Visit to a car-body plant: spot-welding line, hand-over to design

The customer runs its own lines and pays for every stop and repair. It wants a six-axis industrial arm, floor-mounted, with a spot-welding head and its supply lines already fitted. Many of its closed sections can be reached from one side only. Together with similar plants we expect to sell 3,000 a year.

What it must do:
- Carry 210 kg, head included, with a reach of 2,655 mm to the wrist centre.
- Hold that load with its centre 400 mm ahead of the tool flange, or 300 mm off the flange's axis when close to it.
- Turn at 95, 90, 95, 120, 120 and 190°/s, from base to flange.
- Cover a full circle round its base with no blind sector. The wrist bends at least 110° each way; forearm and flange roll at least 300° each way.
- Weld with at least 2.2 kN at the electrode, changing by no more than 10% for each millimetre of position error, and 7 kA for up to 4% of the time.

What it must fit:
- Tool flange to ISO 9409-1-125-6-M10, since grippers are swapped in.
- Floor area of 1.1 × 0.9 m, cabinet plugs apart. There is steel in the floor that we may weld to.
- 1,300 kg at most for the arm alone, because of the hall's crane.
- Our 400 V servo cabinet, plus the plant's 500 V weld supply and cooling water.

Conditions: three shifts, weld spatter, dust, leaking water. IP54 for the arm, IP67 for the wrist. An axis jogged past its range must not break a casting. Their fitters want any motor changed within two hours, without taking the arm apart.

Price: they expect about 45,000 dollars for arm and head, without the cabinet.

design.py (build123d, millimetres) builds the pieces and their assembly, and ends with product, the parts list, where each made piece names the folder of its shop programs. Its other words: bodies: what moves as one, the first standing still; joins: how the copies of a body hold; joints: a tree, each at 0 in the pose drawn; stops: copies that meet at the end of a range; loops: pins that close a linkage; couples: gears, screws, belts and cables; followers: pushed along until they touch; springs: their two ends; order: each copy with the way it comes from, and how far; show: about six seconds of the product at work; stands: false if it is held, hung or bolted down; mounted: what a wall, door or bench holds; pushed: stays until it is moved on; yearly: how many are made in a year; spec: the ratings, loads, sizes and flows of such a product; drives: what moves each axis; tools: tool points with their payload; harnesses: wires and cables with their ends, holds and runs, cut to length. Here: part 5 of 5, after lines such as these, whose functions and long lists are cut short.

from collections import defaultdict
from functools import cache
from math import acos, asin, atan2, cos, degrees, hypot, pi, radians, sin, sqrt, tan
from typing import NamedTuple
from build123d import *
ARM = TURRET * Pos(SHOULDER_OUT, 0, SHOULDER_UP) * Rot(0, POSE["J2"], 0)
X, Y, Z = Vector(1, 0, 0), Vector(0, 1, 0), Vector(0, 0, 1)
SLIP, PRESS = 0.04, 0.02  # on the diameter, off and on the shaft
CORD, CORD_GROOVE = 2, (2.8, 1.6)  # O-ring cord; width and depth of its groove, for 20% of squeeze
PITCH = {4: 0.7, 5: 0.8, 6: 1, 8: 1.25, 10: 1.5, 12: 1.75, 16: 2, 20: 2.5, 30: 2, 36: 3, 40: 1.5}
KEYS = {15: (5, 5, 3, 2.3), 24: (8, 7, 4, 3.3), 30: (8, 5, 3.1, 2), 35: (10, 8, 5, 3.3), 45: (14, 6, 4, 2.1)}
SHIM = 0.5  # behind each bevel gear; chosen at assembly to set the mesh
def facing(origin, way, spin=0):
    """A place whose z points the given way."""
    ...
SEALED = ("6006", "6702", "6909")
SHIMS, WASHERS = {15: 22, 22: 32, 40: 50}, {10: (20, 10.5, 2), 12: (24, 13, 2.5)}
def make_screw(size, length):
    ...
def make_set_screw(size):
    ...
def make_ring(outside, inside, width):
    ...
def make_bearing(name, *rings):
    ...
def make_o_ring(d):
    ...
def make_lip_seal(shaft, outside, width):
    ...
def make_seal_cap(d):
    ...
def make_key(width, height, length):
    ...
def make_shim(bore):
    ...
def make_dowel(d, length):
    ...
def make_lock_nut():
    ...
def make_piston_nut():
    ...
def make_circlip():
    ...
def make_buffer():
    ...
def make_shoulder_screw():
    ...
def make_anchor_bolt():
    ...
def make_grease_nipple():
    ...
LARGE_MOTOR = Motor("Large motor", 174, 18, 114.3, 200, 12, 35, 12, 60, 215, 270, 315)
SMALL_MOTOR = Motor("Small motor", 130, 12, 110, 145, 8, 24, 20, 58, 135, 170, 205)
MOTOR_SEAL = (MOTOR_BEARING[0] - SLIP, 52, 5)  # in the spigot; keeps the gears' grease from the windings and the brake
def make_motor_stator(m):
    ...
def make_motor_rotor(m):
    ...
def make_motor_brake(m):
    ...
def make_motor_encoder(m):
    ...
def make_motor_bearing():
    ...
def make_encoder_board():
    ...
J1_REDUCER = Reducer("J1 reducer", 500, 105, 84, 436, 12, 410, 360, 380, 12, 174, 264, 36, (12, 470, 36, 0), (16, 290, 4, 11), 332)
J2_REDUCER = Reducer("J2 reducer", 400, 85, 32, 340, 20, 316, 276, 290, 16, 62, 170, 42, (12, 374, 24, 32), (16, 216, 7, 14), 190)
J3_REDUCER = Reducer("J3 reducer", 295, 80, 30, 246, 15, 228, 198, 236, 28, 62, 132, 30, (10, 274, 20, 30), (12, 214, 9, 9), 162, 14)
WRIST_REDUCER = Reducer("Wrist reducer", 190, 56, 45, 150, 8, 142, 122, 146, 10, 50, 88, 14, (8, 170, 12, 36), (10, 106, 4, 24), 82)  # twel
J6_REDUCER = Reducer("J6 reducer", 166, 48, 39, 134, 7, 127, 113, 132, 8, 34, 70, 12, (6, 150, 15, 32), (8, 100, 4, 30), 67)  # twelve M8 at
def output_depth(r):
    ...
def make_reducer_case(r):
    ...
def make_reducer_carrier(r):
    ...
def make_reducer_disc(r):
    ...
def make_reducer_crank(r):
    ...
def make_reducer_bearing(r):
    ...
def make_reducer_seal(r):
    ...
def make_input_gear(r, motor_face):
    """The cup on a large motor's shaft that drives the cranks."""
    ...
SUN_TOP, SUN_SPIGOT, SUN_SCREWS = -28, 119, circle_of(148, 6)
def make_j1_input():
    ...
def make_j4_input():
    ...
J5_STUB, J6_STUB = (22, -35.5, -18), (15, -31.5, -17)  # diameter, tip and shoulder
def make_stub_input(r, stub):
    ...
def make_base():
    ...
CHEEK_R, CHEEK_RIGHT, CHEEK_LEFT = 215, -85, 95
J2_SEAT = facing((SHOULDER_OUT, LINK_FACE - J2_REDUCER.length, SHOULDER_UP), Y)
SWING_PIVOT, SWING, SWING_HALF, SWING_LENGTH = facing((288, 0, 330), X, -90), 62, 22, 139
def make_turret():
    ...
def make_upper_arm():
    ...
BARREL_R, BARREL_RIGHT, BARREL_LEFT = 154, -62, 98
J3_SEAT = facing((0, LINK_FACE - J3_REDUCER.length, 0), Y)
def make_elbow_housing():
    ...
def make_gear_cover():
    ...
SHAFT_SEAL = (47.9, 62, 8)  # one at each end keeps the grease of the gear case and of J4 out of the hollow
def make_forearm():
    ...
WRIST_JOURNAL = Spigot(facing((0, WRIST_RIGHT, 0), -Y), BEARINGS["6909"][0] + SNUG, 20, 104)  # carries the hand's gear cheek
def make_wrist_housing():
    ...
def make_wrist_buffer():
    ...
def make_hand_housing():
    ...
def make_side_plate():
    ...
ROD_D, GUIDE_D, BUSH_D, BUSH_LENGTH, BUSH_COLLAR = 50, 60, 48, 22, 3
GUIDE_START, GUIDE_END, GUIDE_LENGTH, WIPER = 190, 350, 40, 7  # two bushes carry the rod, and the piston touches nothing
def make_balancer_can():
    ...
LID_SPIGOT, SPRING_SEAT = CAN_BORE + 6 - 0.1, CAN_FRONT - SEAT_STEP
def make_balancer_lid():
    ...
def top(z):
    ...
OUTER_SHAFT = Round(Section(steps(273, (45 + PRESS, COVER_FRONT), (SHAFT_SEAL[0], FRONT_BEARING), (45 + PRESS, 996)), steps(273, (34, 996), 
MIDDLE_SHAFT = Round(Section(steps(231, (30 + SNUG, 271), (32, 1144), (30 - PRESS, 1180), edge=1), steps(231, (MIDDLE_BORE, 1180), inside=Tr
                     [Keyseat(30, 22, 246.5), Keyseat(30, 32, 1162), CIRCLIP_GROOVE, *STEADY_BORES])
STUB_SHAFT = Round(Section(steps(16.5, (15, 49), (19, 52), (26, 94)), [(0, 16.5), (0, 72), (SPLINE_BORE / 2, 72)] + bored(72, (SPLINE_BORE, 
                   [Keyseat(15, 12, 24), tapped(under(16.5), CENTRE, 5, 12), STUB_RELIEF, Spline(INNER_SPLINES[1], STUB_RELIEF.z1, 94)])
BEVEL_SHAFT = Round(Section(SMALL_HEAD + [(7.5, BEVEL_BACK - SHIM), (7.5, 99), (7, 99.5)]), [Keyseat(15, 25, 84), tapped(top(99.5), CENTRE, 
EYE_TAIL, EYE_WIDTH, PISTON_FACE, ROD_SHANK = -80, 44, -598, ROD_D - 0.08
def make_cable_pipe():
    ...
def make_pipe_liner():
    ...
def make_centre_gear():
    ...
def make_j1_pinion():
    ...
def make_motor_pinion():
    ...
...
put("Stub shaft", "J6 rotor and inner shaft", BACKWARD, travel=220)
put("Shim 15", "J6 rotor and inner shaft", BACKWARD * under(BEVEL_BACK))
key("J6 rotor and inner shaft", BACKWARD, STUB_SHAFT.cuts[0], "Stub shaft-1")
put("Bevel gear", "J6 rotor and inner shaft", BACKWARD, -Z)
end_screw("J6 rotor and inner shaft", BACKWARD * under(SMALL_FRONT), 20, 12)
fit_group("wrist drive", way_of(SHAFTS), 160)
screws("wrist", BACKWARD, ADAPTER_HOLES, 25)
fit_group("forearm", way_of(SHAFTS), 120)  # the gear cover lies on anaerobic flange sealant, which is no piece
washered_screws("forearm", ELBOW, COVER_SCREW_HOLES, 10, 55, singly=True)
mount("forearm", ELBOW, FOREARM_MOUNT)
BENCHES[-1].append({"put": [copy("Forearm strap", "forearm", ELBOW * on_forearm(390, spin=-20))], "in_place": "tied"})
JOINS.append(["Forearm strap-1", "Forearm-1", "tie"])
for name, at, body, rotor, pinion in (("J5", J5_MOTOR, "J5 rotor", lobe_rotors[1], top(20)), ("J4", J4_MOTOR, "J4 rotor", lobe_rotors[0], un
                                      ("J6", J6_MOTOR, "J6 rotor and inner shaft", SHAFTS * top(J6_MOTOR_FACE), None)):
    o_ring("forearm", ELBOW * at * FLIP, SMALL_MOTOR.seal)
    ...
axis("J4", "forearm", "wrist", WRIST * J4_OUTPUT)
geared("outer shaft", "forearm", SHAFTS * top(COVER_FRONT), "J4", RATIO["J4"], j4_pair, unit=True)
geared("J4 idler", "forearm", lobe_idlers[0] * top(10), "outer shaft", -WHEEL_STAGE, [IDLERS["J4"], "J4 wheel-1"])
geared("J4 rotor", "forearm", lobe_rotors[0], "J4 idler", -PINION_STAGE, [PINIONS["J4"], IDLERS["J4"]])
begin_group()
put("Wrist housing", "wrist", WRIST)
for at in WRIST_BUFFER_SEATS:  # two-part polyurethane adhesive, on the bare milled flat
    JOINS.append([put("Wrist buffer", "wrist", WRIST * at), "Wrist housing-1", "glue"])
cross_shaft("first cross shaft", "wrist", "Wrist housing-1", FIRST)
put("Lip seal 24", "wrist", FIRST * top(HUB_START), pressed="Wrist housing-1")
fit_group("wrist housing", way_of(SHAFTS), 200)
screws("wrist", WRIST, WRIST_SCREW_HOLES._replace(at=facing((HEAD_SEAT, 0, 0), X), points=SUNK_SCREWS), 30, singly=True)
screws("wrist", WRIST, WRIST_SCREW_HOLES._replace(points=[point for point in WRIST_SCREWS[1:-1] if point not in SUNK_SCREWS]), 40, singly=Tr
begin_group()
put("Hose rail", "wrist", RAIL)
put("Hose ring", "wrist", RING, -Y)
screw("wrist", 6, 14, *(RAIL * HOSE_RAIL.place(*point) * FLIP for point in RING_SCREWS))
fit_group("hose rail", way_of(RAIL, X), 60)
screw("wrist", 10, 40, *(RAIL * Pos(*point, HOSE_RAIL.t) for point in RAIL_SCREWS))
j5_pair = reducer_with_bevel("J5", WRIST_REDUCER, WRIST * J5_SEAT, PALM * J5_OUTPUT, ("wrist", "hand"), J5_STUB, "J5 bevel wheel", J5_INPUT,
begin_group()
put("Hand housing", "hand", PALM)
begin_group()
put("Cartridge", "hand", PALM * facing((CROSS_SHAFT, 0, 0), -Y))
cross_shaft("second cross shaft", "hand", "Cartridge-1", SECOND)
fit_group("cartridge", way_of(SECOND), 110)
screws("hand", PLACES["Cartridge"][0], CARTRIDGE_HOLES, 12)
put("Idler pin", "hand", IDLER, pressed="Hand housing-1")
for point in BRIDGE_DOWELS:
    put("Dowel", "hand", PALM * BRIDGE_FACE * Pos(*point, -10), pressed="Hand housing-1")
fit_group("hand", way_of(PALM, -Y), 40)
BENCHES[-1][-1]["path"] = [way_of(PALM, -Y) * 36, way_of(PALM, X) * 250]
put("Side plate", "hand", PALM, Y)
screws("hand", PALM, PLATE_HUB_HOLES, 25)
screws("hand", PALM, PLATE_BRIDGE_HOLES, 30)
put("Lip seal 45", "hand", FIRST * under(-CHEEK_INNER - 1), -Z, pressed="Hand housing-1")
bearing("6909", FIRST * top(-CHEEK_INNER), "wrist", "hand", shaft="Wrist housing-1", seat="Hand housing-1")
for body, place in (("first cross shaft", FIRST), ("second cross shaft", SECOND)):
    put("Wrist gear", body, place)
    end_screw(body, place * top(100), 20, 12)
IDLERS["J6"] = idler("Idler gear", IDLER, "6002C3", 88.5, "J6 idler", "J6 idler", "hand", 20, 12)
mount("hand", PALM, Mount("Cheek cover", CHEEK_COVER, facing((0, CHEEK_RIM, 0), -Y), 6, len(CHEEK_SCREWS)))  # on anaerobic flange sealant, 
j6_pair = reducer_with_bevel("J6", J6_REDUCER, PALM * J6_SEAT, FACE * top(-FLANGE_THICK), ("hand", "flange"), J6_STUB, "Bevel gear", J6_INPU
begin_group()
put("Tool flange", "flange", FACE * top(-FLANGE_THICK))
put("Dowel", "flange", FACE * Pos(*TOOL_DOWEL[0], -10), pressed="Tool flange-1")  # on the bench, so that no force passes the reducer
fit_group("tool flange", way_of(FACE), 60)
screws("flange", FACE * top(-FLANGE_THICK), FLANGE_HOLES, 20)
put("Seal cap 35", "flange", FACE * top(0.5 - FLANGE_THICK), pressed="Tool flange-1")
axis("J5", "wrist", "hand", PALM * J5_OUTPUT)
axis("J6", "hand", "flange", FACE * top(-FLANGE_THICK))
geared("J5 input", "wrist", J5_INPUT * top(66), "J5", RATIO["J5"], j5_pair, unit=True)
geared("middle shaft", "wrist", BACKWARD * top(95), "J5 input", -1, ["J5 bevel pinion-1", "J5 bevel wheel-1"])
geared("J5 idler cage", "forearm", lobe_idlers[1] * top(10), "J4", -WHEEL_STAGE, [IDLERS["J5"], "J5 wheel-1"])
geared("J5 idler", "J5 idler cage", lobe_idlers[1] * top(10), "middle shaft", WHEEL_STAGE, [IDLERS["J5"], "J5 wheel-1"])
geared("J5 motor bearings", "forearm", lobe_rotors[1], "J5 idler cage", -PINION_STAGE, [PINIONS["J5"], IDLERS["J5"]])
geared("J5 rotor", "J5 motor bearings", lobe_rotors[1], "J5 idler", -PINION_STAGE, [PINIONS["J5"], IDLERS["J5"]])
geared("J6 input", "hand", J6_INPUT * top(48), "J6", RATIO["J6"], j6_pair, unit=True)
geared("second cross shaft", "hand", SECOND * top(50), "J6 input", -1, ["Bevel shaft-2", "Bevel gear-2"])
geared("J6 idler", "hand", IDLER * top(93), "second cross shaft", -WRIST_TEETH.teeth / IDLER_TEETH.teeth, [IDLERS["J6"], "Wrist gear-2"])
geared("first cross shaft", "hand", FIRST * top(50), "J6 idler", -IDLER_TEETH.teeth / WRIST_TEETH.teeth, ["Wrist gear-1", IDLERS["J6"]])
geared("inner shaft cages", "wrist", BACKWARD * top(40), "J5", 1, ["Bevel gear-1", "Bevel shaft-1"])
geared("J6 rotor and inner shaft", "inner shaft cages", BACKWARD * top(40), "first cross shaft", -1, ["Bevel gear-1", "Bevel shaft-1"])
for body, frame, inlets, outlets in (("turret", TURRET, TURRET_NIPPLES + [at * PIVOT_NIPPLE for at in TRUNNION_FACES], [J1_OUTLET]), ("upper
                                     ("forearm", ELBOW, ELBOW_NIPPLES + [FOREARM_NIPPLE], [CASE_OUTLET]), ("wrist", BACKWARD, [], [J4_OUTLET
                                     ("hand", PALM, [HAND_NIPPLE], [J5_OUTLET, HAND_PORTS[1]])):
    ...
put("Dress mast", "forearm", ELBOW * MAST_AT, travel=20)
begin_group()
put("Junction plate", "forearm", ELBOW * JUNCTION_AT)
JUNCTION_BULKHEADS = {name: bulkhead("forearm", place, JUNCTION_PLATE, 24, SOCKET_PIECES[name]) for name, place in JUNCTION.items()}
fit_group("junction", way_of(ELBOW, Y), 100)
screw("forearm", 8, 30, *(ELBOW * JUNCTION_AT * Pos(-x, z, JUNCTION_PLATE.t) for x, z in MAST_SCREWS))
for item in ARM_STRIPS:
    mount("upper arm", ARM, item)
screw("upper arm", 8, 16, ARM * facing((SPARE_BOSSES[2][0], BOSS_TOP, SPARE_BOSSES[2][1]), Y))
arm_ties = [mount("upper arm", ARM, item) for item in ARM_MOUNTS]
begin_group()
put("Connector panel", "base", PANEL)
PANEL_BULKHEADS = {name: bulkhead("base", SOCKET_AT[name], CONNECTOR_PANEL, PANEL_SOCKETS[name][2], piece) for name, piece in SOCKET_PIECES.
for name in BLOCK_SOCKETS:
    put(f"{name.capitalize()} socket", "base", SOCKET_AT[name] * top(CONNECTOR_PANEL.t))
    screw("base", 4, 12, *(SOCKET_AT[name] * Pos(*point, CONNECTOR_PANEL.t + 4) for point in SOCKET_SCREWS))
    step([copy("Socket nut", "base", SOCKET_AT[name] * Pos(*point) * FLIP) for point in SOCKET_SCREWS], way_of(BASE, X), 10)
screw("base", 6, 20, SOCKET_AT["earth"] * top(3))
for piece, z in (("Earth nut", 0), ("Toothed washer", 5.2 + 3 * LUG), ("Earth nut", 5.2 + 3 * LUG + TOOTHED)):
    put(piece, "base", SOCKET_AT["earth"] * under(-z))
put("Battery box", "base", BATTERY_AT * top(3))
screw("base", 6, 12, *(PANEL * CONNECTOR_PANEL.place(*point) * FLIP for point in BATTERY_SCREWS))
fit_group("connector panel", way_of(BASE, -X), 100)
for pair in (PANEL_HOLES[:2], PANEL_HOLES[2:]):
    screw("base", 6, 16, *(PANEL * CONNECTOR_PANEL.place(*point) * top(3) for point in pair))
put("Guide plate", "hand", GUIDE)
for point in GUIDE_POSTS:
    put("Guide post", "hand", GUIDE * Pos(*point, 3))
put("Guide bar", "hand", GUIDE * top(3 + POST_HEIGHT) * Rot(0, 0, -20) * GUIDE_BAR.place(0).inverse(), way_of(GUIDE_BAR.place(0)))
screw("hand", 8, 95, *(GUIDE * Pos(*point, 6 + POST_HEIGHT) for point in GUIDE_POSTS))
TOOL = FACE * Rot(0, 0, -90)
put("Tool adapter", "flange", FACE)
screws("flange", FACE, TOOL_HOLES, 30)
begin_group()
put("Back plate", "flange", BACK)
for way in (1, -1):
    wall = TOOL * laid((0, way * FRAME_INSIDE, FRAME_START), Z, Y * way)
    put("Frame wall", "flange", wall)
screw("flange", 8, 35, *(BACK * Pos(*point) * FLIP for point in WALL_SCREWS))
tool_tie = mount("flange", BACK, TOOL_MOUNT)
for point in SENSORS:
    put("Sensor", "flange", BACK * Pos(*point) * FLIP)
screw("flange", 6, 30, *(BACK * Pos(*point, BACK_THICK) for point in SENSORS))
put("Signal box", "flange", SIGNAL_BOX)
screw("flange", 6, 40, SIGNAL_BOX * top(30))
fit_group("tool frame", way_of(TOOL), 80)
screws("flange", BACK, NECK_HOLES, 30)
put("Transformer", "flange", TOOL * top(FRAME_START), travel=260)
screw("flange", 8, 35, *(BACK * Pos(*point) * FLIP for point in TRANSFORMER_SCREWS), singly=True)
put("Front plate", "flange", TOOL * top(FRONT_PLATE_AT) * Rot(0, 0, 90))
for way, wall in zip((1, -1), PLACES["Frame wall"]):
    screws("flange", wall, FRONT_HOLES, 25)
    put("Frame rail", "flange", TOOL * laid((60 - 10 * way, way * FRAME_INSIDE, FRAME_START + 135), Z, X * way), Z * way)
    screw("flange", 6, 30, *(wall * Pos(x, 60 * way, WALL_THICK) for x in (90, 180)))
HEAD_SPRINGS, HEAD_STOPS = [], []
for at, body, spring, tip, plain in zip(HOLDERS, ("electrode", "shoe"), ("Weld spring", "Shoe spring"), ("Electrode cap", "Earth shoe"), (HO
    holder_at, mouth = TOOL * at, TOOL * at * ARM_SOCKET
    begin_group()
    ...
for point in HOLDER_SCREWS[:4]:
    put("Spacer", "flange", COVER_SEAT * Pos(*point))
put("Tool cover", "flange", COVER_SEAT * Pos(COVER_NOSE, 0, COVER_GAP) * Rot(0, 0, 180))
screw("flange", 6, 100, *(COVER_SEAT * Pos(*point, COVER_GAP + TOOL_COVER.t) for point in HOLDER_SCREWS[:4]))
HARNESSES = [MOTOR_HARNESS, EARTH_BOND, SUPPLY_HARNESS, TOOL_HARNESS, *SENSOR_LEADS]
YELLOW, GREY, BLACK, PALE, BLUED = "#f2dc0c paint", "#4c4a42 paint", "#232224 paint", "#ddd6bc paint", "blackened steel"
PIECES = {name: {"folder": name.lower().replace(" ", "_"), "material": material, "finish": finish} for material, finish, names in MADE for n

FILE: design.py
def thread(place, d, depth, male=False, pitch=None):
    return {"male": male, "d": d, "pitch": pitch or PITCH[d], "from": place.position, "to": (place * top(depth)).position}


def buy(piece, name, finish="steel", material="steel", **words):
    PIECES[piece] = {"bought": name, "finish": finish, "material": material, **words}


PIECES["Balancer rod"]["threads"] = [thread(top(EYE_TAIL), 30, 36, True), thread(top(PISTON_FACE - 42), 36, 48, True)]
PIECES["Rod eye"]["threads"] = [thread(ROD_EYE.cuts[1].at, 30, -40)]
for name in PLACES:
    if name.startswith("Screw"):
        PIECES[name] = {"bought": "ISO4762 " + name.split()[1], "finish": BLUED}  # class 12.9, with thread-locking coat
    elif name.startswith("O-ring"):
        buy(name, f"ORING {int(name.split()[1]) - CORD}x{CORD}", "black rubber", "rubber NBR")
    elif name.startswith("Bearing"):
        size = name.split()[1]
        buy(name, "BEARING 6002" if size == "6002" else f"{'angular-contact' if size[0] == '7' else 'deep-groove'} ball bearing {size}{'-2RS' * (size in SEALED)}")
    elif name.startswith("End washer"):
        buy(name, "shaft end washer, {} across".format(name.split()[2]))
    elif name.startswith("Shim"):
        bore = int(name.split()[1])
        buy(name, f"arbor shim {bore} x {SHIMS[bore]} x {SHIM}" + ", with keyway" * (bore in KEYS))
    elif name.startswith("Washer"):
        PIECES[name] = {"bought": "ISO7089 " + name.split()[1], "finish": BLUED}  # 300 HV
for seat in (OUTER_SHAFT.cuts[0], *MIDDLE_SHAFT.cuts[:2], STUB_SHAFT.cuts[0], BEVEL_SHAFT.cuts[0]):
    buy("Key {0}x{2}".format(*seat.key), "parallel key DIN 6885, {} x {} x {}".format(*seat.key))
for m, name, grams in ((LARGE_MOTOR, "AC servo motor 400 V, 4.3 kW at 3000 rpm and 10 A, 30 Nm at 21 A stall, 4000 rpm at most, with 90 V brake and absolute encoder", (17000, 7500, 4200, 300)),
                       (SMALL_MOTOR, "AC servo motor 400 V, 2.5 kW at 3000 rpm and 5.5 A, 12 Nm at 8 A stall, 4000 rpm at most, with 90 V brake and absolute encoder", (6000, 2600, 1600, 280))):
    buy(f"{m.name} stator", name, BLACK, grams=grams[0])
    buy(f"{m.name} rotor", name, grams=grams[1], threads=[thread(top(m.tip), 8, -24)])
    buy(f"{m.name} brake", name, BLACK, grams=grams[2])
    buy(f"{m.name} encoder", name, "#c8281e plastic", "PBT-GF30", grams=grams[3])
    buy(f"{m.name} encoder board", name, "#1d6b3a plastic", "FR4", grams=30)
    buy(f"{m.name} bearing", name, grams=190)
    buy(f"{m.name} seal", name, "black rubber", "rubber FKM")
for r, inputs, name in ((J1_REDUCER, ["J1"], "hollow cycloidal reducer 33:1, 5900 Nm, tilting 20000 Nm"), (J2_REDUCER, ["J2"], "cycloidal reducer 260:1, 7000 Nm, tilting 15000 Nm"),
                        (J3_REDUCER, ["J3"], "cycloidal reducer 240:1, 4900 Nm, tilting 7000 Nm"), (WRIST_REDUCER, ["J4", "J5"], "cycloidal reducer 72:1, 1400 Nm, tilting 2800 Nm"),
                        (J6_REDUCER, ["J6"], "cycloidal reducer 96:1, 750 Nm, tilting 1650 Nm")):
    for part in ("carrier", "disc", "crank", "main bearing"):
        buy(f"{r.name} {part}", name)
    buy(f"{r.name} case", name, BLUED)
    buy(f"{r.name} seal", name, "black rubber", "rubber FKM")
    PIECES[f"{r.name} carrier"]["finish"] = BLUED
    if r is J1_REDUCER:
        PIECES[f"{r.name} case"]["threads"] = [thread(Pos(*point), 12, 26) for point in r.case_holes()]
    else:
        PIECES[f"{r.name} carrier"]["threads"] = [thread(Pos(*point, r.length), r.output_screws[0], -output_depth(r)) for point in r.output_holes()]
    for joint in inputs:
        buy(f"{joint} reducer input", name)
PIECES["J1 reducer input"]["threads"] = [thread(Pos(*point, SUN_TOP), 8, 16) for point in SUN_SCREWS]

PIECES["J5 reducer input"]["threads"] = [thread(top(J5_STUB[1]), 5, 14)]
PIECES["J6 reducer input"]["threads"] = [thread(top(J6_STUB[1]), 5, 14)]
PIECES["Dowel"] = {"bought": "ISO2338 10x20"}
PIECES["Earth nut"] = {"bought": "ISO4032 M6"}
buy("Anchor bolt", "hexagon bolt M20 x 60, class 12.9, with washer", "#2c3c8c paint", threads=[thread(top(0), 20, -55, True)])
PIECES["Set screw"] = {"bought": "ISO4026 M6x6", "finish": BLUED}
buy("Lock nut", "bearing nut KMK 8, M40 x 1.5, with its own locking screw", threads=[thread(top(0), 40, 11)])
buy("Buffer", "polyurethane crash buffer 50 x 20, 92 Shore A, on a steel plate with an M10 stud", "black rubber", "polyurethane", grams=90, threads=[thread(top(0), 10, -12, True)])
buy("Shoulder screw", "shoulder screw ISO 7379, 25 x 50, M20, class 12.9", BLUED, threads=[thread(top(-50), 20, -27, True)])
buy("Toothed washer", "toothed lock washer DIN 6798 A 6.4", "zinc steel", "spring steel")  # drawn flat
buy("Piston nut", "all-metal lock nut DIN 980, M36 x 3", threads=[thread(top(0), 36, 36)])
buy("Grease plug", "screw plug DIN 906, M8, with sealing coat", BLUED, threads=[thread(top(0), 8, -8, True)])
buy("Circlip", "circlip DIN 471, 30 x 1.5", BLUED, "spring steel", flexible=True)
buy("Grease nipple", "grease nipple DIN 71412, M8", "zinc steel", threads=[thread(top(0), 8, -6, True)])
buy("Lip seal 100", "shaft seal 100 x 120 x 12", "black rubber", "rubber NBR")
buy("Lip seal 24", "shaft seal 24 x 32 x 4", "black rubber", "rubber NBR")
buy("Lip seal 45", "shaft seal 45 x 60 x 5", "black rubber", "rubber NBR")
buy("Lip seal 48", "shaft seal 48 x 62 x 8", "black rubber", "rubber NBR")
buy("Forearm strap", "heavy cable tie 9 x 600", "black plastic", "PA6")
PIECES["Jack plug"] = {"bought": "ISO4026 M20x20", "finish": BLUED}
buy("Seal cap 35", "end cap seal 35 x 8", "black rubber", "rubber NBR")
buy("Wiper", "rod wiper 50 x 60 x 7, metal-cased", "black rubber", "rubber NBR")
buy("Power socket", "heavy-duty bulkhead socket 24 B, six modules of 4 contacts, 830 V 40 A, and earth", "#8d9092 paint", "aluminium A356", grams=420)
buy("Signal socket", "heavy-duty bulkhead socket 24 B, coded, six modules of 12 crimp contacts, 250 V 10 A", "#8d9092 paint", "aluminium A356", grams=380)
PIECES["Socket nut"] = {"bought": "ISO4032 M4"}
for piece, name, hole in (("Weld socket", "bulkhead socket M23, 3 contacts, 600 V 28 A", 24), ("Tool socket", "bulkhead socket M23, 4 signal contacts", 24),
                          ("Water union", "bulkhead union for 10 mm water hose", 24)):
    buy(piece, name, "nickel", "brass", grams=4 * hole, threads=[thread(top(0), hole - 0.2, -22, True, 1.5)])
    buy(f"Bulkhead nut {hole}", f"bulkhead nut for a {hole} mm hole", "nickel", "brass", threads=[thread(top(0), hole - 0.2, 5, pitch=1.5)])
buy("Battery box", "battery box with four 1.5 V D cells", "black plastic", "ABS", grams=700, threads=[thread(Pos(0, y), 6, 12) for y in (-50, 50)])
buy("Hose ring", "clamp sleeve for a 50 mm hose", "#3a3836 plastic", "PA6", threads=[thread(facing((0, 42, z), -Y), 6, 11) for z in (-25, 25)])
buy("Transformer", "water-cooled welding transformer 500 V, 45 kVA and 8 kA at 5% duty, with sealed M23 socket", "#34322c paint", grams=16000, threads=[thread(*hole) for hole in TRANSFORMER_THREADS])
buy("Electrode cap", "electrode cap ISO 5821, 16 x 20, CuCrZr", "copper", "copper")
buy("Cooling tube", "electrode cooling tube 5 x 0.5, cut to length", "brass", "brass")
buy("Contact band", "louvred contact band, 11 wide, silver-plated", "nickel", "phosphor bronze", flexible=True)
for piece, (outside, bore, length) in (("Nose bush", NOSE_BUSH), ("Tail bush", TAIL_BUSH)):
    buy(piece, f"dry-running polymer plain bush {bore} x {outside} x {length}", "#3a3836 plastic", "PPS-GF40")
buy("Water plug", "brass screw plug DIN 906, M8, with sealing coat", "brass", "brass", threads=[thread(top(0), 8, -8, True)])
buy("Spacer", "spacer sleeve 12 x 6.6 x 26", "zinc steel")
buy("Sensor", "acceleration sensor 24 V", "#d0483c plastic", "PBT-GF30", grams=60, threads=[thread(top(0), 6, 12)])
buy("Signal box", "sensor distribution box M12, 24 V", "#f2dc0c plastic", "PBT-GF30", grams=110)

if __name__ == "__main__":
    def copies(piece, shape):
        return [place * shape for place in PLACES[piece]]

    assembly = Compound(children=[
        *copies("Floor plate", make_floor_plate()),  # Floor plate
        *copies("Base", make_base()),  # Base
        *copies("Tie angle", make_tie_angle()),  # Tie angle
        *copies("Toothed washer", make_ring(11, 6.4, TOOTHED)),  # Toothed washer
        *copies("Anchor bolt", make_anchor_bolt()),  # Anchor bolt
        *copies("Stop block", make_stop_block()),  # Stop block
        *copies("Base stop", make_base_stop()),  # Base stop
        *copies("Swing stop", make_swing_stop()),  # Swing stop
        *copies("Buffer", make_buffer()),  # Buffer
        *copies("Shoulder screw", make_shoulder_screw()),  # Shoulder screw
        *copies("O-ring 112", make_o_ring(112)),  # O-ring 112
        *copies("Cable pipe", make_cable_pipe()),  # Cable pipe
        *copies("Pipe liner", make_pipe_liner()),  # Pipe liner
        *copies("O-ring 332", make_o_ring(332)),  # O-ring 332
        *copies("J1 reducer input", make_j1_input()),  # J1 reducer input
        *copies("J1 reducer crank", make_reducer_crank(J1_REDUCER)),  # J1 reducer crank
        *copies("J1 reducer case", make_reducer_case(J1_REDUCER)),  # J1 reducer case
        *copies("J1 reducer carrier", make_reducer_carrier(J1_REDUCER)),  # J1 reducer carrier
        *copies("J1 reducer seal", make_reducer_seal(J1_REDUCER)),  # J1 reducer seal
        *copies("J1 reducer disc", make_reducer_disc(J1_REDUCER)),  # J1 reducer disc
        *copies("J1 reducer main bearing", make_reducer_bearing(J1_REDUCER)),  # J1 reducer main bearing
        *copies("Centre gear", make_centre_gear()),  # Centre gear
        *copies("Bearing 6820 inner", make_bearing("6820", "inner")),  # Bearing 6820 inner
        *copies("Bearing 6820 outer", make_bearing("6820", "outer", "balls")),  # Bearing 6820 outer
        *copies("O-ring 441", make_o_ring(441)),  # O-ring 441
        *copies("Turret", make_turret()),  # Turret
        *copies("Lip seal 100", make_lip_seal(100, 120, 12)),  # Lip seal 100
        *copies("O-ring 122", make_o_ring(122)),  # O-ring 122
        *copies("Large motor stator", make_motor_stator(LARGE_MOTOR)),  # Large motor stator
        *copies("Large motor brake", make_motor_brake(LARGE_MOTOR)),  # Large motor brake
        *copies("Large motor encoder", make_motor_encoder(LARGE_MOTOR)),  # Large motor encoder
        *copies("Large motor rotor", make_motor_rotor(LARGE_MOTOR)),  # Large motor rotor
        *copies("Large motor encoder board", make_encoder_board()),  # Large motor encoder board
        *copies("Large motor bearing", make_motor_bearing()),  # Large motor bearing
        *copies("Large motor seal", make_lip_seal(*MOTOR_SEAL)),  # Large motor seal
        *copies("J1 pinion", make_j1_pinion()),  # J1 pinion
        *copies("O-ring 345", make_o_ring(345)),  # O-ring 345
        *copies("J2 reducer input", make_input_gear(J2_REDUCER, CHEEK_RIGHT - J2_SEAT.position.Y)),  # J2 reducer input
        *copies("J2 reducer crank", make_reducer_crank(J2_REDUCER)),  # J2 reducer crank
        *copies("J2 reducer case", make_reducer_case(J2_REDUCER)),  # J2 reducer case
        *copies("J2 reducer carrier", make_reducer_carrier(J2_REDUCER)),  # J2 reducer carrier
        *copies("J2 reducer seal", make_reducer_seal(J2_REDUCER)),  # J2 reducer seal
        *copies("J2 reducer disc", make_reducer_disc(J2_REDUCER)),  # J2 reducer disc
        *copies("J2 reducer main bearing", make_reducer_bearing(J2_REDUCER)),  # J2 reducer main bearing
        *copies("O-ring 190", make_o_ring(190)),  # O-ring 190
        *copies("Cable guard", make_cable_guard()),  # Cable guard
        *copies("Tie post", make_tie_post()),  # Tie post
        *copies("Crown post", make_crown_post()),  # Crown post
        *copies("Tie bar", make_tie_bar()),  # Tie bar
        *copies("Tie strip", make_tie_strip()),  # Tie strip
        *copies("Upper arm", make_upper_arm()),  # Upper arm
        *copies("Balancer rod", make_balancer_rod()),  # Balancer rod
        *copies("Piston", make_piston()),  # Piston
        *copies("Piston nut", make_piston_nut()),  # Piston nut
        *copies("Inner spring", make_inner_spring()),  # Inner spring
        *copies("Outer spring", make_outer_spring()),  # Outer spring
        *copies("Balancer lid", make_balancer_lid()),  # Balancer lid
        *copies("Guide bush", make_guide_bush()),  # Guide bush
        *copies("Wiper", make_lip_seal(ROD_SHANK, GUIDE_D, WIPER)),  # Wiper
        *copies("Balancer can", make_balancer_can()),  # Balancer can
        *copies("Jack plug", make_set_screw(20)),  # Jack plug
        *copies("Rod eye", make_rod_eye()),  # Rod eye
        *copies("Set screw", make_set_screw(6)),  # Set screw
        *copies("Pivot bush", make_pivot_bush()),  # Pivot bush
        *copies("Trunnion bush", make_trunnion_bush()),  # Trunnion bush
        *copies("Trunnion pin", make_trunnion_pin()),  # Trunnion pin
        *copies("Rod pin", make_rod_pin()),  # Rod pin
        *copies("Elbow housing", make_elbow_housing()),  # Elbow housing
        *copies("O-ring 251", make_o_ring(251)),  # O-ring 251
        *copies("J3 reducer input", make_input_gear(J3_REDUCER, BARREL_RIGHT - J3_SEAT.position.Y)),  # J3 reducer input
        *copies("J3 reducer crank", make_reducer_crank(J3_REDUCER)),  # J3 reducer crank
        *copies("J3 reducer case", make_reducer_case(J3_REDUCER)),  # J3 reducer case
        *copies("J3 reducer carrier", make_reducer_carrier(J3_REDUCER)),  # J3 reducer carrier
        *copies("J3 reducer seal", make_reducer_seal(J3_REDUCER)),  # J3 reducer seal
        *copies("J3 reducer disc", make_reducer_disc(J3_REDUCER)),  # J3 reducer disc
        *copies("J3 reducer main bearing", make_reducer_bearing(J3_REDUCER)),  # J3 reducer main bearing
        *copies("O-ring 162", make_o_ring(162)),  # O-ring 162
        *copies("Tie stub", make_tie_stub()),  # Tie stub
        *copies("Idler pin", make_idler_pin()),  # Idler pin
        *copies("Idler gear", make_idler_gear()),  # Idler gear
        *copies("Case idler", make_case_idler()),  # Case idler
        *copies("Case idler pin", make_case_idler_pin()),  # Case idler pin
        *copies("Bearing 6302 outer", make_bearing("6302", "outer")),  # Bearing 6302 outer
        *copies("Bearing 6302 balls", make_bearing("6302", "balls")),  # Bearing 6302 balls
        *copies("Bearing 6302 inner", make_bearing("6302", "inner")),  # Bearing 6302 inner
        *copies("Bearing 6002C3 outer", make_bearing("6002C3", "outer")),  # Bearing 6002C3 outer
        *copies("Bearing 6002C3 balls", make_bearing("6002C3", "balls")),  # Bearing 6002C3 balls
        *copies("Bearing 6002C3 inner", make_bearing("6002C3", "inner")),  # Bearing 6002C3 inner
        *copies("End washer 20", make_ring(20, *END_WASHERS[20])),  # End washer 20
        *copies("End washer 22", make_ring(22, *END_WASHERS[22])),  # End washer 22
        *copies("Dowel", make_dowel(10, 20)),  # Dowel
        *copies("Gear cover", make_gear_cover()),  # Gear cover
        *copies("Washer M10", make_ring(*WASHERS[10])),  # Washer M10
        *copies("Washer M12", make_ring(*WASHERS[12])),  # Washer M12
        *copies("Bearing 6009 inner", make_bearing("6009", "inner")),  # Bearing 6009 inner
        *copies("Bearing 6009 outer", make_bearing("6009", "outer", "balls")),  # Bearing 6009 outer
        *copies("Outer shaft", make_outer_shaft()),  # Outer shaft
        *copies("O-ring 164", make_o_ring(164)),  # O-ring 164
        *copies("Forearm", make_forearm()),  # Forearm
        *copies("Lip seal 48", make_lip_seal(*SHAFT_SEAL)),  # Lip seal 48
        *copies("Forearm strap", make_forearm_strap()),  # Forearm strap
        *copies("Key 8x22", make_key(8, 5, 22)),  # Key 8x22
        *copies("Key 8x32", make_key(8, 5, 32)),  # Key 8x32
        *copies("Key 14x28", make_key(14, 6, 28)),  # Key 14x28
        *copies("J4 wheel", make_j4_wheel()),  # J4 wheel
        *copies("O-ring 155", make_o_ring(155)),  # O-ring 155
        *copies("J4 reducer input", make_j4_input()),  # J4 reducer input
        *copies("Wrist reducer crank", make_reducer_crank(WRIST_REDUCER)),  # Wrist reducer crank
        *copies("Wrist reducer case", make_reducer_case(WRIST_REDUCER)),  # Wrist reducer case
        *copies("Wrist reducer carrier", make_reducer_carrier(WRIST_REDUCER)),  # Wrist reducer carrier
        *copies("Wrist reducer seal", make_reducer_seal(WRIST_REDUCER)),  # Wrist reducer seal
        *copies("Wrist reducer disc", make_reducer_disc(WRIST_REDUCER)),  # Wrist reducer disc
        *copies("Wrist reducer main bearing", make_reducer_bearing(WRIST_REDUCER)),  # Wrist reducer main bearing
        *copies("O-ring 82", make_o_ring(82)),  # O-ring 82
        *copies("Wrist adapter", make_wrist_adapter()),  # Wrist adapter
        *copies("Bearing 7008 inner", make_bearing("7008", "inner")),  # Bearing 7008 inner
        *copies("Bearing 7008 outer", make_bearing("7008", "outer", "balls")),  # Bearing 7008 outer
        *copies("Inner spacer", make_inner_spacer()),  # Inner spacer
        *copies("J5 bevel pinion", make_j5_bevel_pinion()),  # J5 bevel pinion
        *copies("Lock nut", make_lock_nut()),  # Lock nut
        *copies("Shim 15", make_shim(15)),  # Shim 15
        *copies("Shim 22", make_shim(22)),  # Shim 22
        *copies("Shim 40", make_shim(40)),  # Shim 40
        *copies("Bearing 7002 outer", make_bearing("7002", "outer")),  # Bearing 7002 outer
        *copies("Bearing 7002 balls", make_bearing("7002", "balls")),  # Bearing 7002 balls
        *copies("Bearing 7002 inner", make_bearing("7002", "inner")),  # Bearing 7002 inner
        *copies("Stub shaft", make_stub_shaft()),  # Stub shaft
        *copies("Key 5x12", make_key(5, 5, 12)),  # Key 5x12
        *copies("Key 5x25", make_key(5, 5, 25)),  # Key 5x25
        *copies("Bevel gear", make_bevel_gear()),  # Bevel gear
        *copies("Middle shaft", make_middle_shaft()),  # Middle shaft
        *copies("Inner shaft", make_inner_shaft()),  # Inner shaft
        *copies("Bearing 6909 inner", make_bearing("6909", "inner")),  # Bearing 6909 inner
        *copies("Bearing 6909 outer", make_bearing("6909", "outer", "balls")),  # Bearing 6909 outer
        *copies("Bearing 6702 inner", make_bearing("6702", "inner")),  # Bearing 6702 inner
        *copies("Bearing 6702 outer", make_bearing("6702", "outer", "balls")),  # Bearing 6702 outer
        *copies("Bearing 6006 inner", make_bearing("6006", "inner")),  # Bearing 6006 inner
        *copies("Bearing 6006 outer", make_bearing("6006", "outer", "balls")),  # Bearing 6006 outer
        *copies("J5 wheel", make_j5_wheel()),  # J5 wheel
        *copies("Circlip", make_circlip()),  # Circlip
        *copies("O-ring 118", make_o_ring(118)),  # O-ring 118
        *copies("Small motor stator", make_motor_stator(SMALL_MOTOR)),  # Small motor stator
        *copies("Small motor brake", make_motor_brake(SMALL_MOTOR)),  # Small motor brake
        *copies("Small motor encoder", make_motor_encoder(SMALL_MOTOR)),  # Small motor encoder
        *copies("Small motor rotor", make_motor_rotor(SMALL_MOTOR)),  # Small motor rotor
        *copies("Small motor encoder board", make_encoder_board()),  # Small motor encoder board
        *copies("Small motor bearing", make_motor_bearing()),  # Small motor bearing
        *copies("Small motor seal", make_lip_seal(*MOTOR_SEAL)),  # Small motor seal
        *copies("Motor pinion", make_motor_pinion()),  # Motor pinion
        *copies("End washer 32", make_ring(32, *END_WASHERS[32])),  # End washer 32
        *copies("Coupling", make_coupling()),  # Coupling
        *copies("Wrist housing", make_wrist_housing()),  # Wrist housing
        *copies("Wrist buffer", make_wrist_buffer()),  # Wrist buffer
        *copies("Bearing 6002 inner", make_bearing("6002", "inner")),  # Bearing 6002 inner
        *copies("Bearing 6002 outer", make_bearing("6002", "outer", "balls")),  # Bearing 6002 outer
        *copies("Cross spacer", make_cross_spacer()),  # Cross spacer
        *copies("Bevel shaft", make_bevel_shaft()),  # Bevel shaft
        *copies("Lip seal 24", make_lip_seal(24, 32, 4)),  # Lip seal 24
        *copies("Lip seal 45", make_lip_seal(WRIST_JOURNAL.d, 60, 5)),  # Lip seal 45
        *copies("Hose rail", make_hose_rail()),  # Hose rail
        *copies("Hose ring", make_hose_ring()),  # Hose ring
        *copies("J5 reducer input", make_stub_input(WRIST_REDUCER, J5_STUB)),  # J5 reducer input
        *copies("J5 bevel wheel", make_j5_bevel_wheel()),  # J5 bevel wheel

        *copies("End washer 30", make_ring(30, *END_WASHERS[30])),  # End washer 30
        *copies("Hand housing", make_hand_housing()),  # Hand housing
        *copies("Cartridge", make_cartridge()),  # Cartridge
        *copies("Side plate", make_side_plate()),  # Side plate
        *copies("Wrist gear", make_wrist_gear()),  # Wrist gear
        *copies("Cheek cover", make_cheek_cover()),  # Cheek cover
        *copies("O-ring 139", make_o_ring(139)),  # O-ring 139
        *copies("J6 reducer input", make_stub_input(J6_REDUCER, J6_STUB)),  # J6 reducer input
        *copies("J6 reducer crank", make_reducer_crank(J6_REDUCER)),  # J6 reducer crank
        *copies("J6 reducer case", make_reducer_case(J6_REDUCER)),  # J6 reducer case
        *copies("J6 reducer carrier", make_reducer_carrier(J6_REDUCER)),  # J6 reducer carrier
        *copies("J6 reducer seal", make_reducer_seal(J6_REDUCER)),  # J6 reducer seal
        *copies("J6 reducer disc", make_reducer_disc(J6_REDUCER)),  # J6 reducer disc
        *copies("J6 reducer main bearing", make_reducer_bearing(J6_REDUCER)),  # J6 reducer main bearing
        *copies("O-ring 67", make_o_ring(67)),  # O-ring 67
        *copies("Tool flange", make_tool_flange()),  # Tool flange
        *copies("Seal cap 35", make_seal_cap(35)),  # Seal cap 35
        *copies("Grease nipple", make_grease_nipple()),  # Grease nipple
        *copies("Grease plug", make_set_screw(8)),  # Grease plug
        *copies("Connector panel", make_connector_panel()),  # Connector panel
        *copies("Power socket", make_block_socket()),  # Power socket
        *copies("Signal socket", make_block_socket()),  # Signal socket
        *copies("Weld socket", make_bulkhead(24)),  # Weld socket
        *copies("Bulkhead nut 24", make_bulkhead_nut(24)),  # Bulkhead nut 24
        *copies("Tool socket", make_bulkhead(24)),  # Tool socket
        *copies("Water union", make_bulkhead(24)),  # Water union
        *copies("Earth nut", make_nut(6, 10, 5.2)),  # Earth nut
        *copies("Socket nut", make_nut(4, 7, 3.2)),  # Socket nut
        *copies("Battery box", make_battery_box()),  # Battery box
        *copies("Arm cover", make_arm_cover()),  # Arm cover
        *copies("Cable clamp", make_cable_clamp()),  # Cable clamp
        *copies("Dress mast", make_dress_mast()),  # Dress mast
        *copies("Junction plate", make_junction_plate()),  # Junction plate
        *copies("Guide plate", make_guide_plate()),  # Guide plate
        *copies("Guide post", make_guide_post()),  # Guide post
        *copies("Guide bar", make_guide_bar()),  # Guide bar
        *copies("Tool adapter", make_tool_adapter()),  # Tool adapter
        *copies("Back plate", make_back_plate()),  # Back plate
        *copies("Frame wall", make_frame_wall()),  # Frame wall
        *copies("Tool bracket", make_tool_bracket()),  # Tool bracket
        *copies("Sensor", make_sensor()),  # Sensor
        *copies("Signal box", make_signal_box()),  # Signal box
        *copies("Transformer", make_transformer()),  # Transformer
        *copies("Front plate", make_front_plate()),  # Front plate
        *copies("Frame rail", make_frame_rail()),  # Frame rail
        *copies("Electrode holder", make_electrode_holder()),  # Electrode holder
        *copies("O-ring 12", make_o_ring(12)),  # O-ring 12
        *copies("Cooling tube", make_ring(5 + PRESS, 4, CAP_AT - TUBE_SEAT)),  # Cooling tube
        *copies("Electrode arm", make_electrode_arm()),  # Electrode arm
        *copies("Electrode cap", make_electrode_cap()),  # Electrode cap
        *copies("Electrode gland", make_electrode_gland()),  # Electrode gland
        *copies("Nose bush", make_ring(NOSE_BUSH[0] + 4 * PRESS, *NOSE_BUSH[1:])),  # Nose bush
        *copies("Tail bush", make_ring(TAIL_BUSH[0] + 4 * PRESS, *TAIL_BUSH[1:])),  # Tail bush
        *copies("O-ring 18", make_o_ring(TAIL_SEAL.d + CORD_GROOVE[1])),  # O-ring 18
        *copies("Water plug", make_set_screw(8)),  # Water plug
        *copies("Weld spring", make_weld_spring()),  # Weld spring
        *copies("Contact band", make_contact_band()),  # Contact band
        *copies("Shoe spring", make_shoe_spring()),  # Shoe spring
        *copies("Earth shoe", make_earth_shoe()),  # Earth shoe
        *copies("Spacer", make_ring(12, 6.6, COVER_GAP)),  # Spacer
        *copies("Tool cover", make_tool_cover()),  # Tool cover
        *copies("Screw M5x12", make_screw(5, 12)),  # Screw M5x12
        *copies("Screw M4x12", make_screw(4, 12)),  # Screw M4x12
        *copies("Screw M6x12", make_screw(6, 12)),  # Screw M6x12
        *copies("Screw M6x14", make_screw(6, 14)),  # Screw M6x14
        *copies("Screw M6x16", make_screw(6, 16)),  # Screw M6x16
        *copies("Screw M6x20", make_screw(6, 20)),  # Screw M6x20
        *copies("Screw M6x30", make_screw(6, 30)),  # Screw M6x30
        *copies("Screw M6x35", make_screw(6, 35)),  # Screw M6x35
        *copies("Screw M6x40", make_screw(6, 40)),  # Screw M6x40
        *copies("Screw M6x45", make_screw(6, 45)),  # Screw M6x45
        *copies("Screw M6x70", make_screw(6, 70)),  # Screw M6x70
        *copies("Screw M6x100", make_screw(6, 100)),  # Screw M6x100
        *copies("Screw M8x16", make_screw(8, 16)),  # Screw M8x16
        *copies("Screw M8x20", make_screw(8, 20)),  # Screw M8x20
        *copies("Screw M8x25", make_screw(8, 25)),  # Screw M8x25
        *copies("Screw M8x30", make_screw(8, 30)),  # Screw M8x30
        *copies("Screw M8x35", make_screw(8, 35)),  # Screw M8x35
        *copies("Screw M8x50", make_screw(8, 50)),  # Screw M8x50
        *copies("Screw M8x95", make_screw(8, 95)),  # Screw M8x95
        *copies("Screw M10x25", make_screw(10, 25)),  # Screw M10x25
        *copies("Screw M10x30", make_screw(10, 30)),  # Screw M10x30
        *copies("Screw M10x40", make_screw(10, 40)),  # Screw M10x40
        *copies("Screw M10x55", make_screw(10, 55)),  # Screw M10x55
        *copies("Screw M10x60", make_screw(10, 60)),  # Screw M10x60
        *copies("Screw M12x30", make_screw(12, 30)),  # Screw M12x30
        *copies("Screw M12x35", make_screw(12, 35)),  # Screw M12x35
        *copies("Screw M12x45", make_screw(12, 45)),  # Screw M12x45
        *copies("Screw M12x50", make_screw(12, 50)),  # Screw M12x50
        *copies("Screw M12x60", make_screw(12, 60)),  # Screw M12x60
        *copies("Screw M12x110", make_screw(12, 110)),  # Screw M12x110
        *copies("Screw M16x60", make_screw(16, 60)),  # Screw M16x60
        *copies("Screw M16x80", make_screw(16, 80)),  # Screw M16x80
        *copies("Screw M16x120", make_screw(16, 120)),  # Screw M16x120
    ])

# Torques in N m at the joint, rated and peak, and speeds in degrees a second. Rated is stall torque x ratio x 0.8, or the reducer's rating if that is less.
# The head counts within the 210 kg. With it 430 from the flange and the forearm level, the balancer leaves J2 6100 N m at most; J3 then holds 5300, and 4400 with it on the flange.
DRIVES = {"J1": (4800, 14400, 95), "J2": (6200, 20000, 90), "J3": (4900, 11000, 95), "J4": (1400, 3000, 120), "J5": (1400, 3000, 120), "J6": (750, 1800, 190)}
TURNS_WITH = {"J5": {"with": "J4"}, "J6": {"with": "J5"}}  # the J6 motor turns with J4 as well

product = {
    "name": "Six-axis industrial robot, 210 kg payload",
    "yearly": 3000,
    "pieces": PIECES,
    "bodies": dict(BODIES),
    "joins": JOINS,
    "joints": JOINTS,
    "couples": COUPLES,
    "loops": [{"between": ["balancer rod", "upper arm"], "at": ROD.position, "axis": way_of(ARM, Y)}],
    "springs": [{"copy": name, "from": ["balancer rod", (ROD * top(PISTON_FACE - spring.sunk)).position], "to": ["balancer", (CAN * top(SPRING_SEAT - spring.raised)).position]} for name, spring in SPRINGS.items()]
               + HEAD_SPRINGS,
    "followers": [{"joint": "swing stop", "between": ["Swing stop-1", *J1_BUFFERS], "pushed": True}],
    "stops": [{"joint": "swing stop", "at": way * SWING, "between": ["Swing stop-1", "Turret-1"]} for way in (1, -1)] + HEAD_STOPS,
    "drives": [{"joint": name, "by": [MOTORS[name]["stator"], MOTORS[name]["rotor"]], "rated": rated, "peak": peak, "speed": speed, "brake": True, **TURNS_WITH.get(name, {})}
               for name, (rated, peak, speed) in DRIVES.items()],
    "tools": [{"on": "Tool flange-1", "at": TOOL.position, "payload_kg": 210}],
    "harnesses": HARNESSES,
    "order": BENCHES[0],
    "show": [{"move": {"J2": -6, "J3": -12, "J5": -10}, "seconds": 0.8},
             {"move": {"J1": -40, "J2": -8, "J3": -22, "J4": 40, "J5": -45, "J6": 60}, "seconds": 1.4},
             {"move": {"J1": -40, "J2": 2, "J3": -18, "J4": 40, "J5": -50, "J6": 60}, "seconds": 0.6},
             {"move": {"electrode": -4, "shoe": -5}, "seconds": 0.2},
             {"move": {"electrode": 0, "shoe": 0}, "seconds": 0.2},
             {"move": {"J1": 35, "J2": -30, "J3": -25, "J4": -45, "J5": -130, "J6": -60}, "seconds": 1.7},
             {"move": {"J1": 0, "J2": 0, "J3": 0, "J4": 0, "J5": 0, "J6": 0}, "seconds": 1.5}],
    "stands": False,
    "mounted": ["Floor plate-1"],
    "spec": {"grams": 1350000, "mates": [["Tool flange-1", "PCD 125"]]},  # 1150 kg for the arm, and estimates of 30 kg for the tool and 170 kg for the floor plate
}
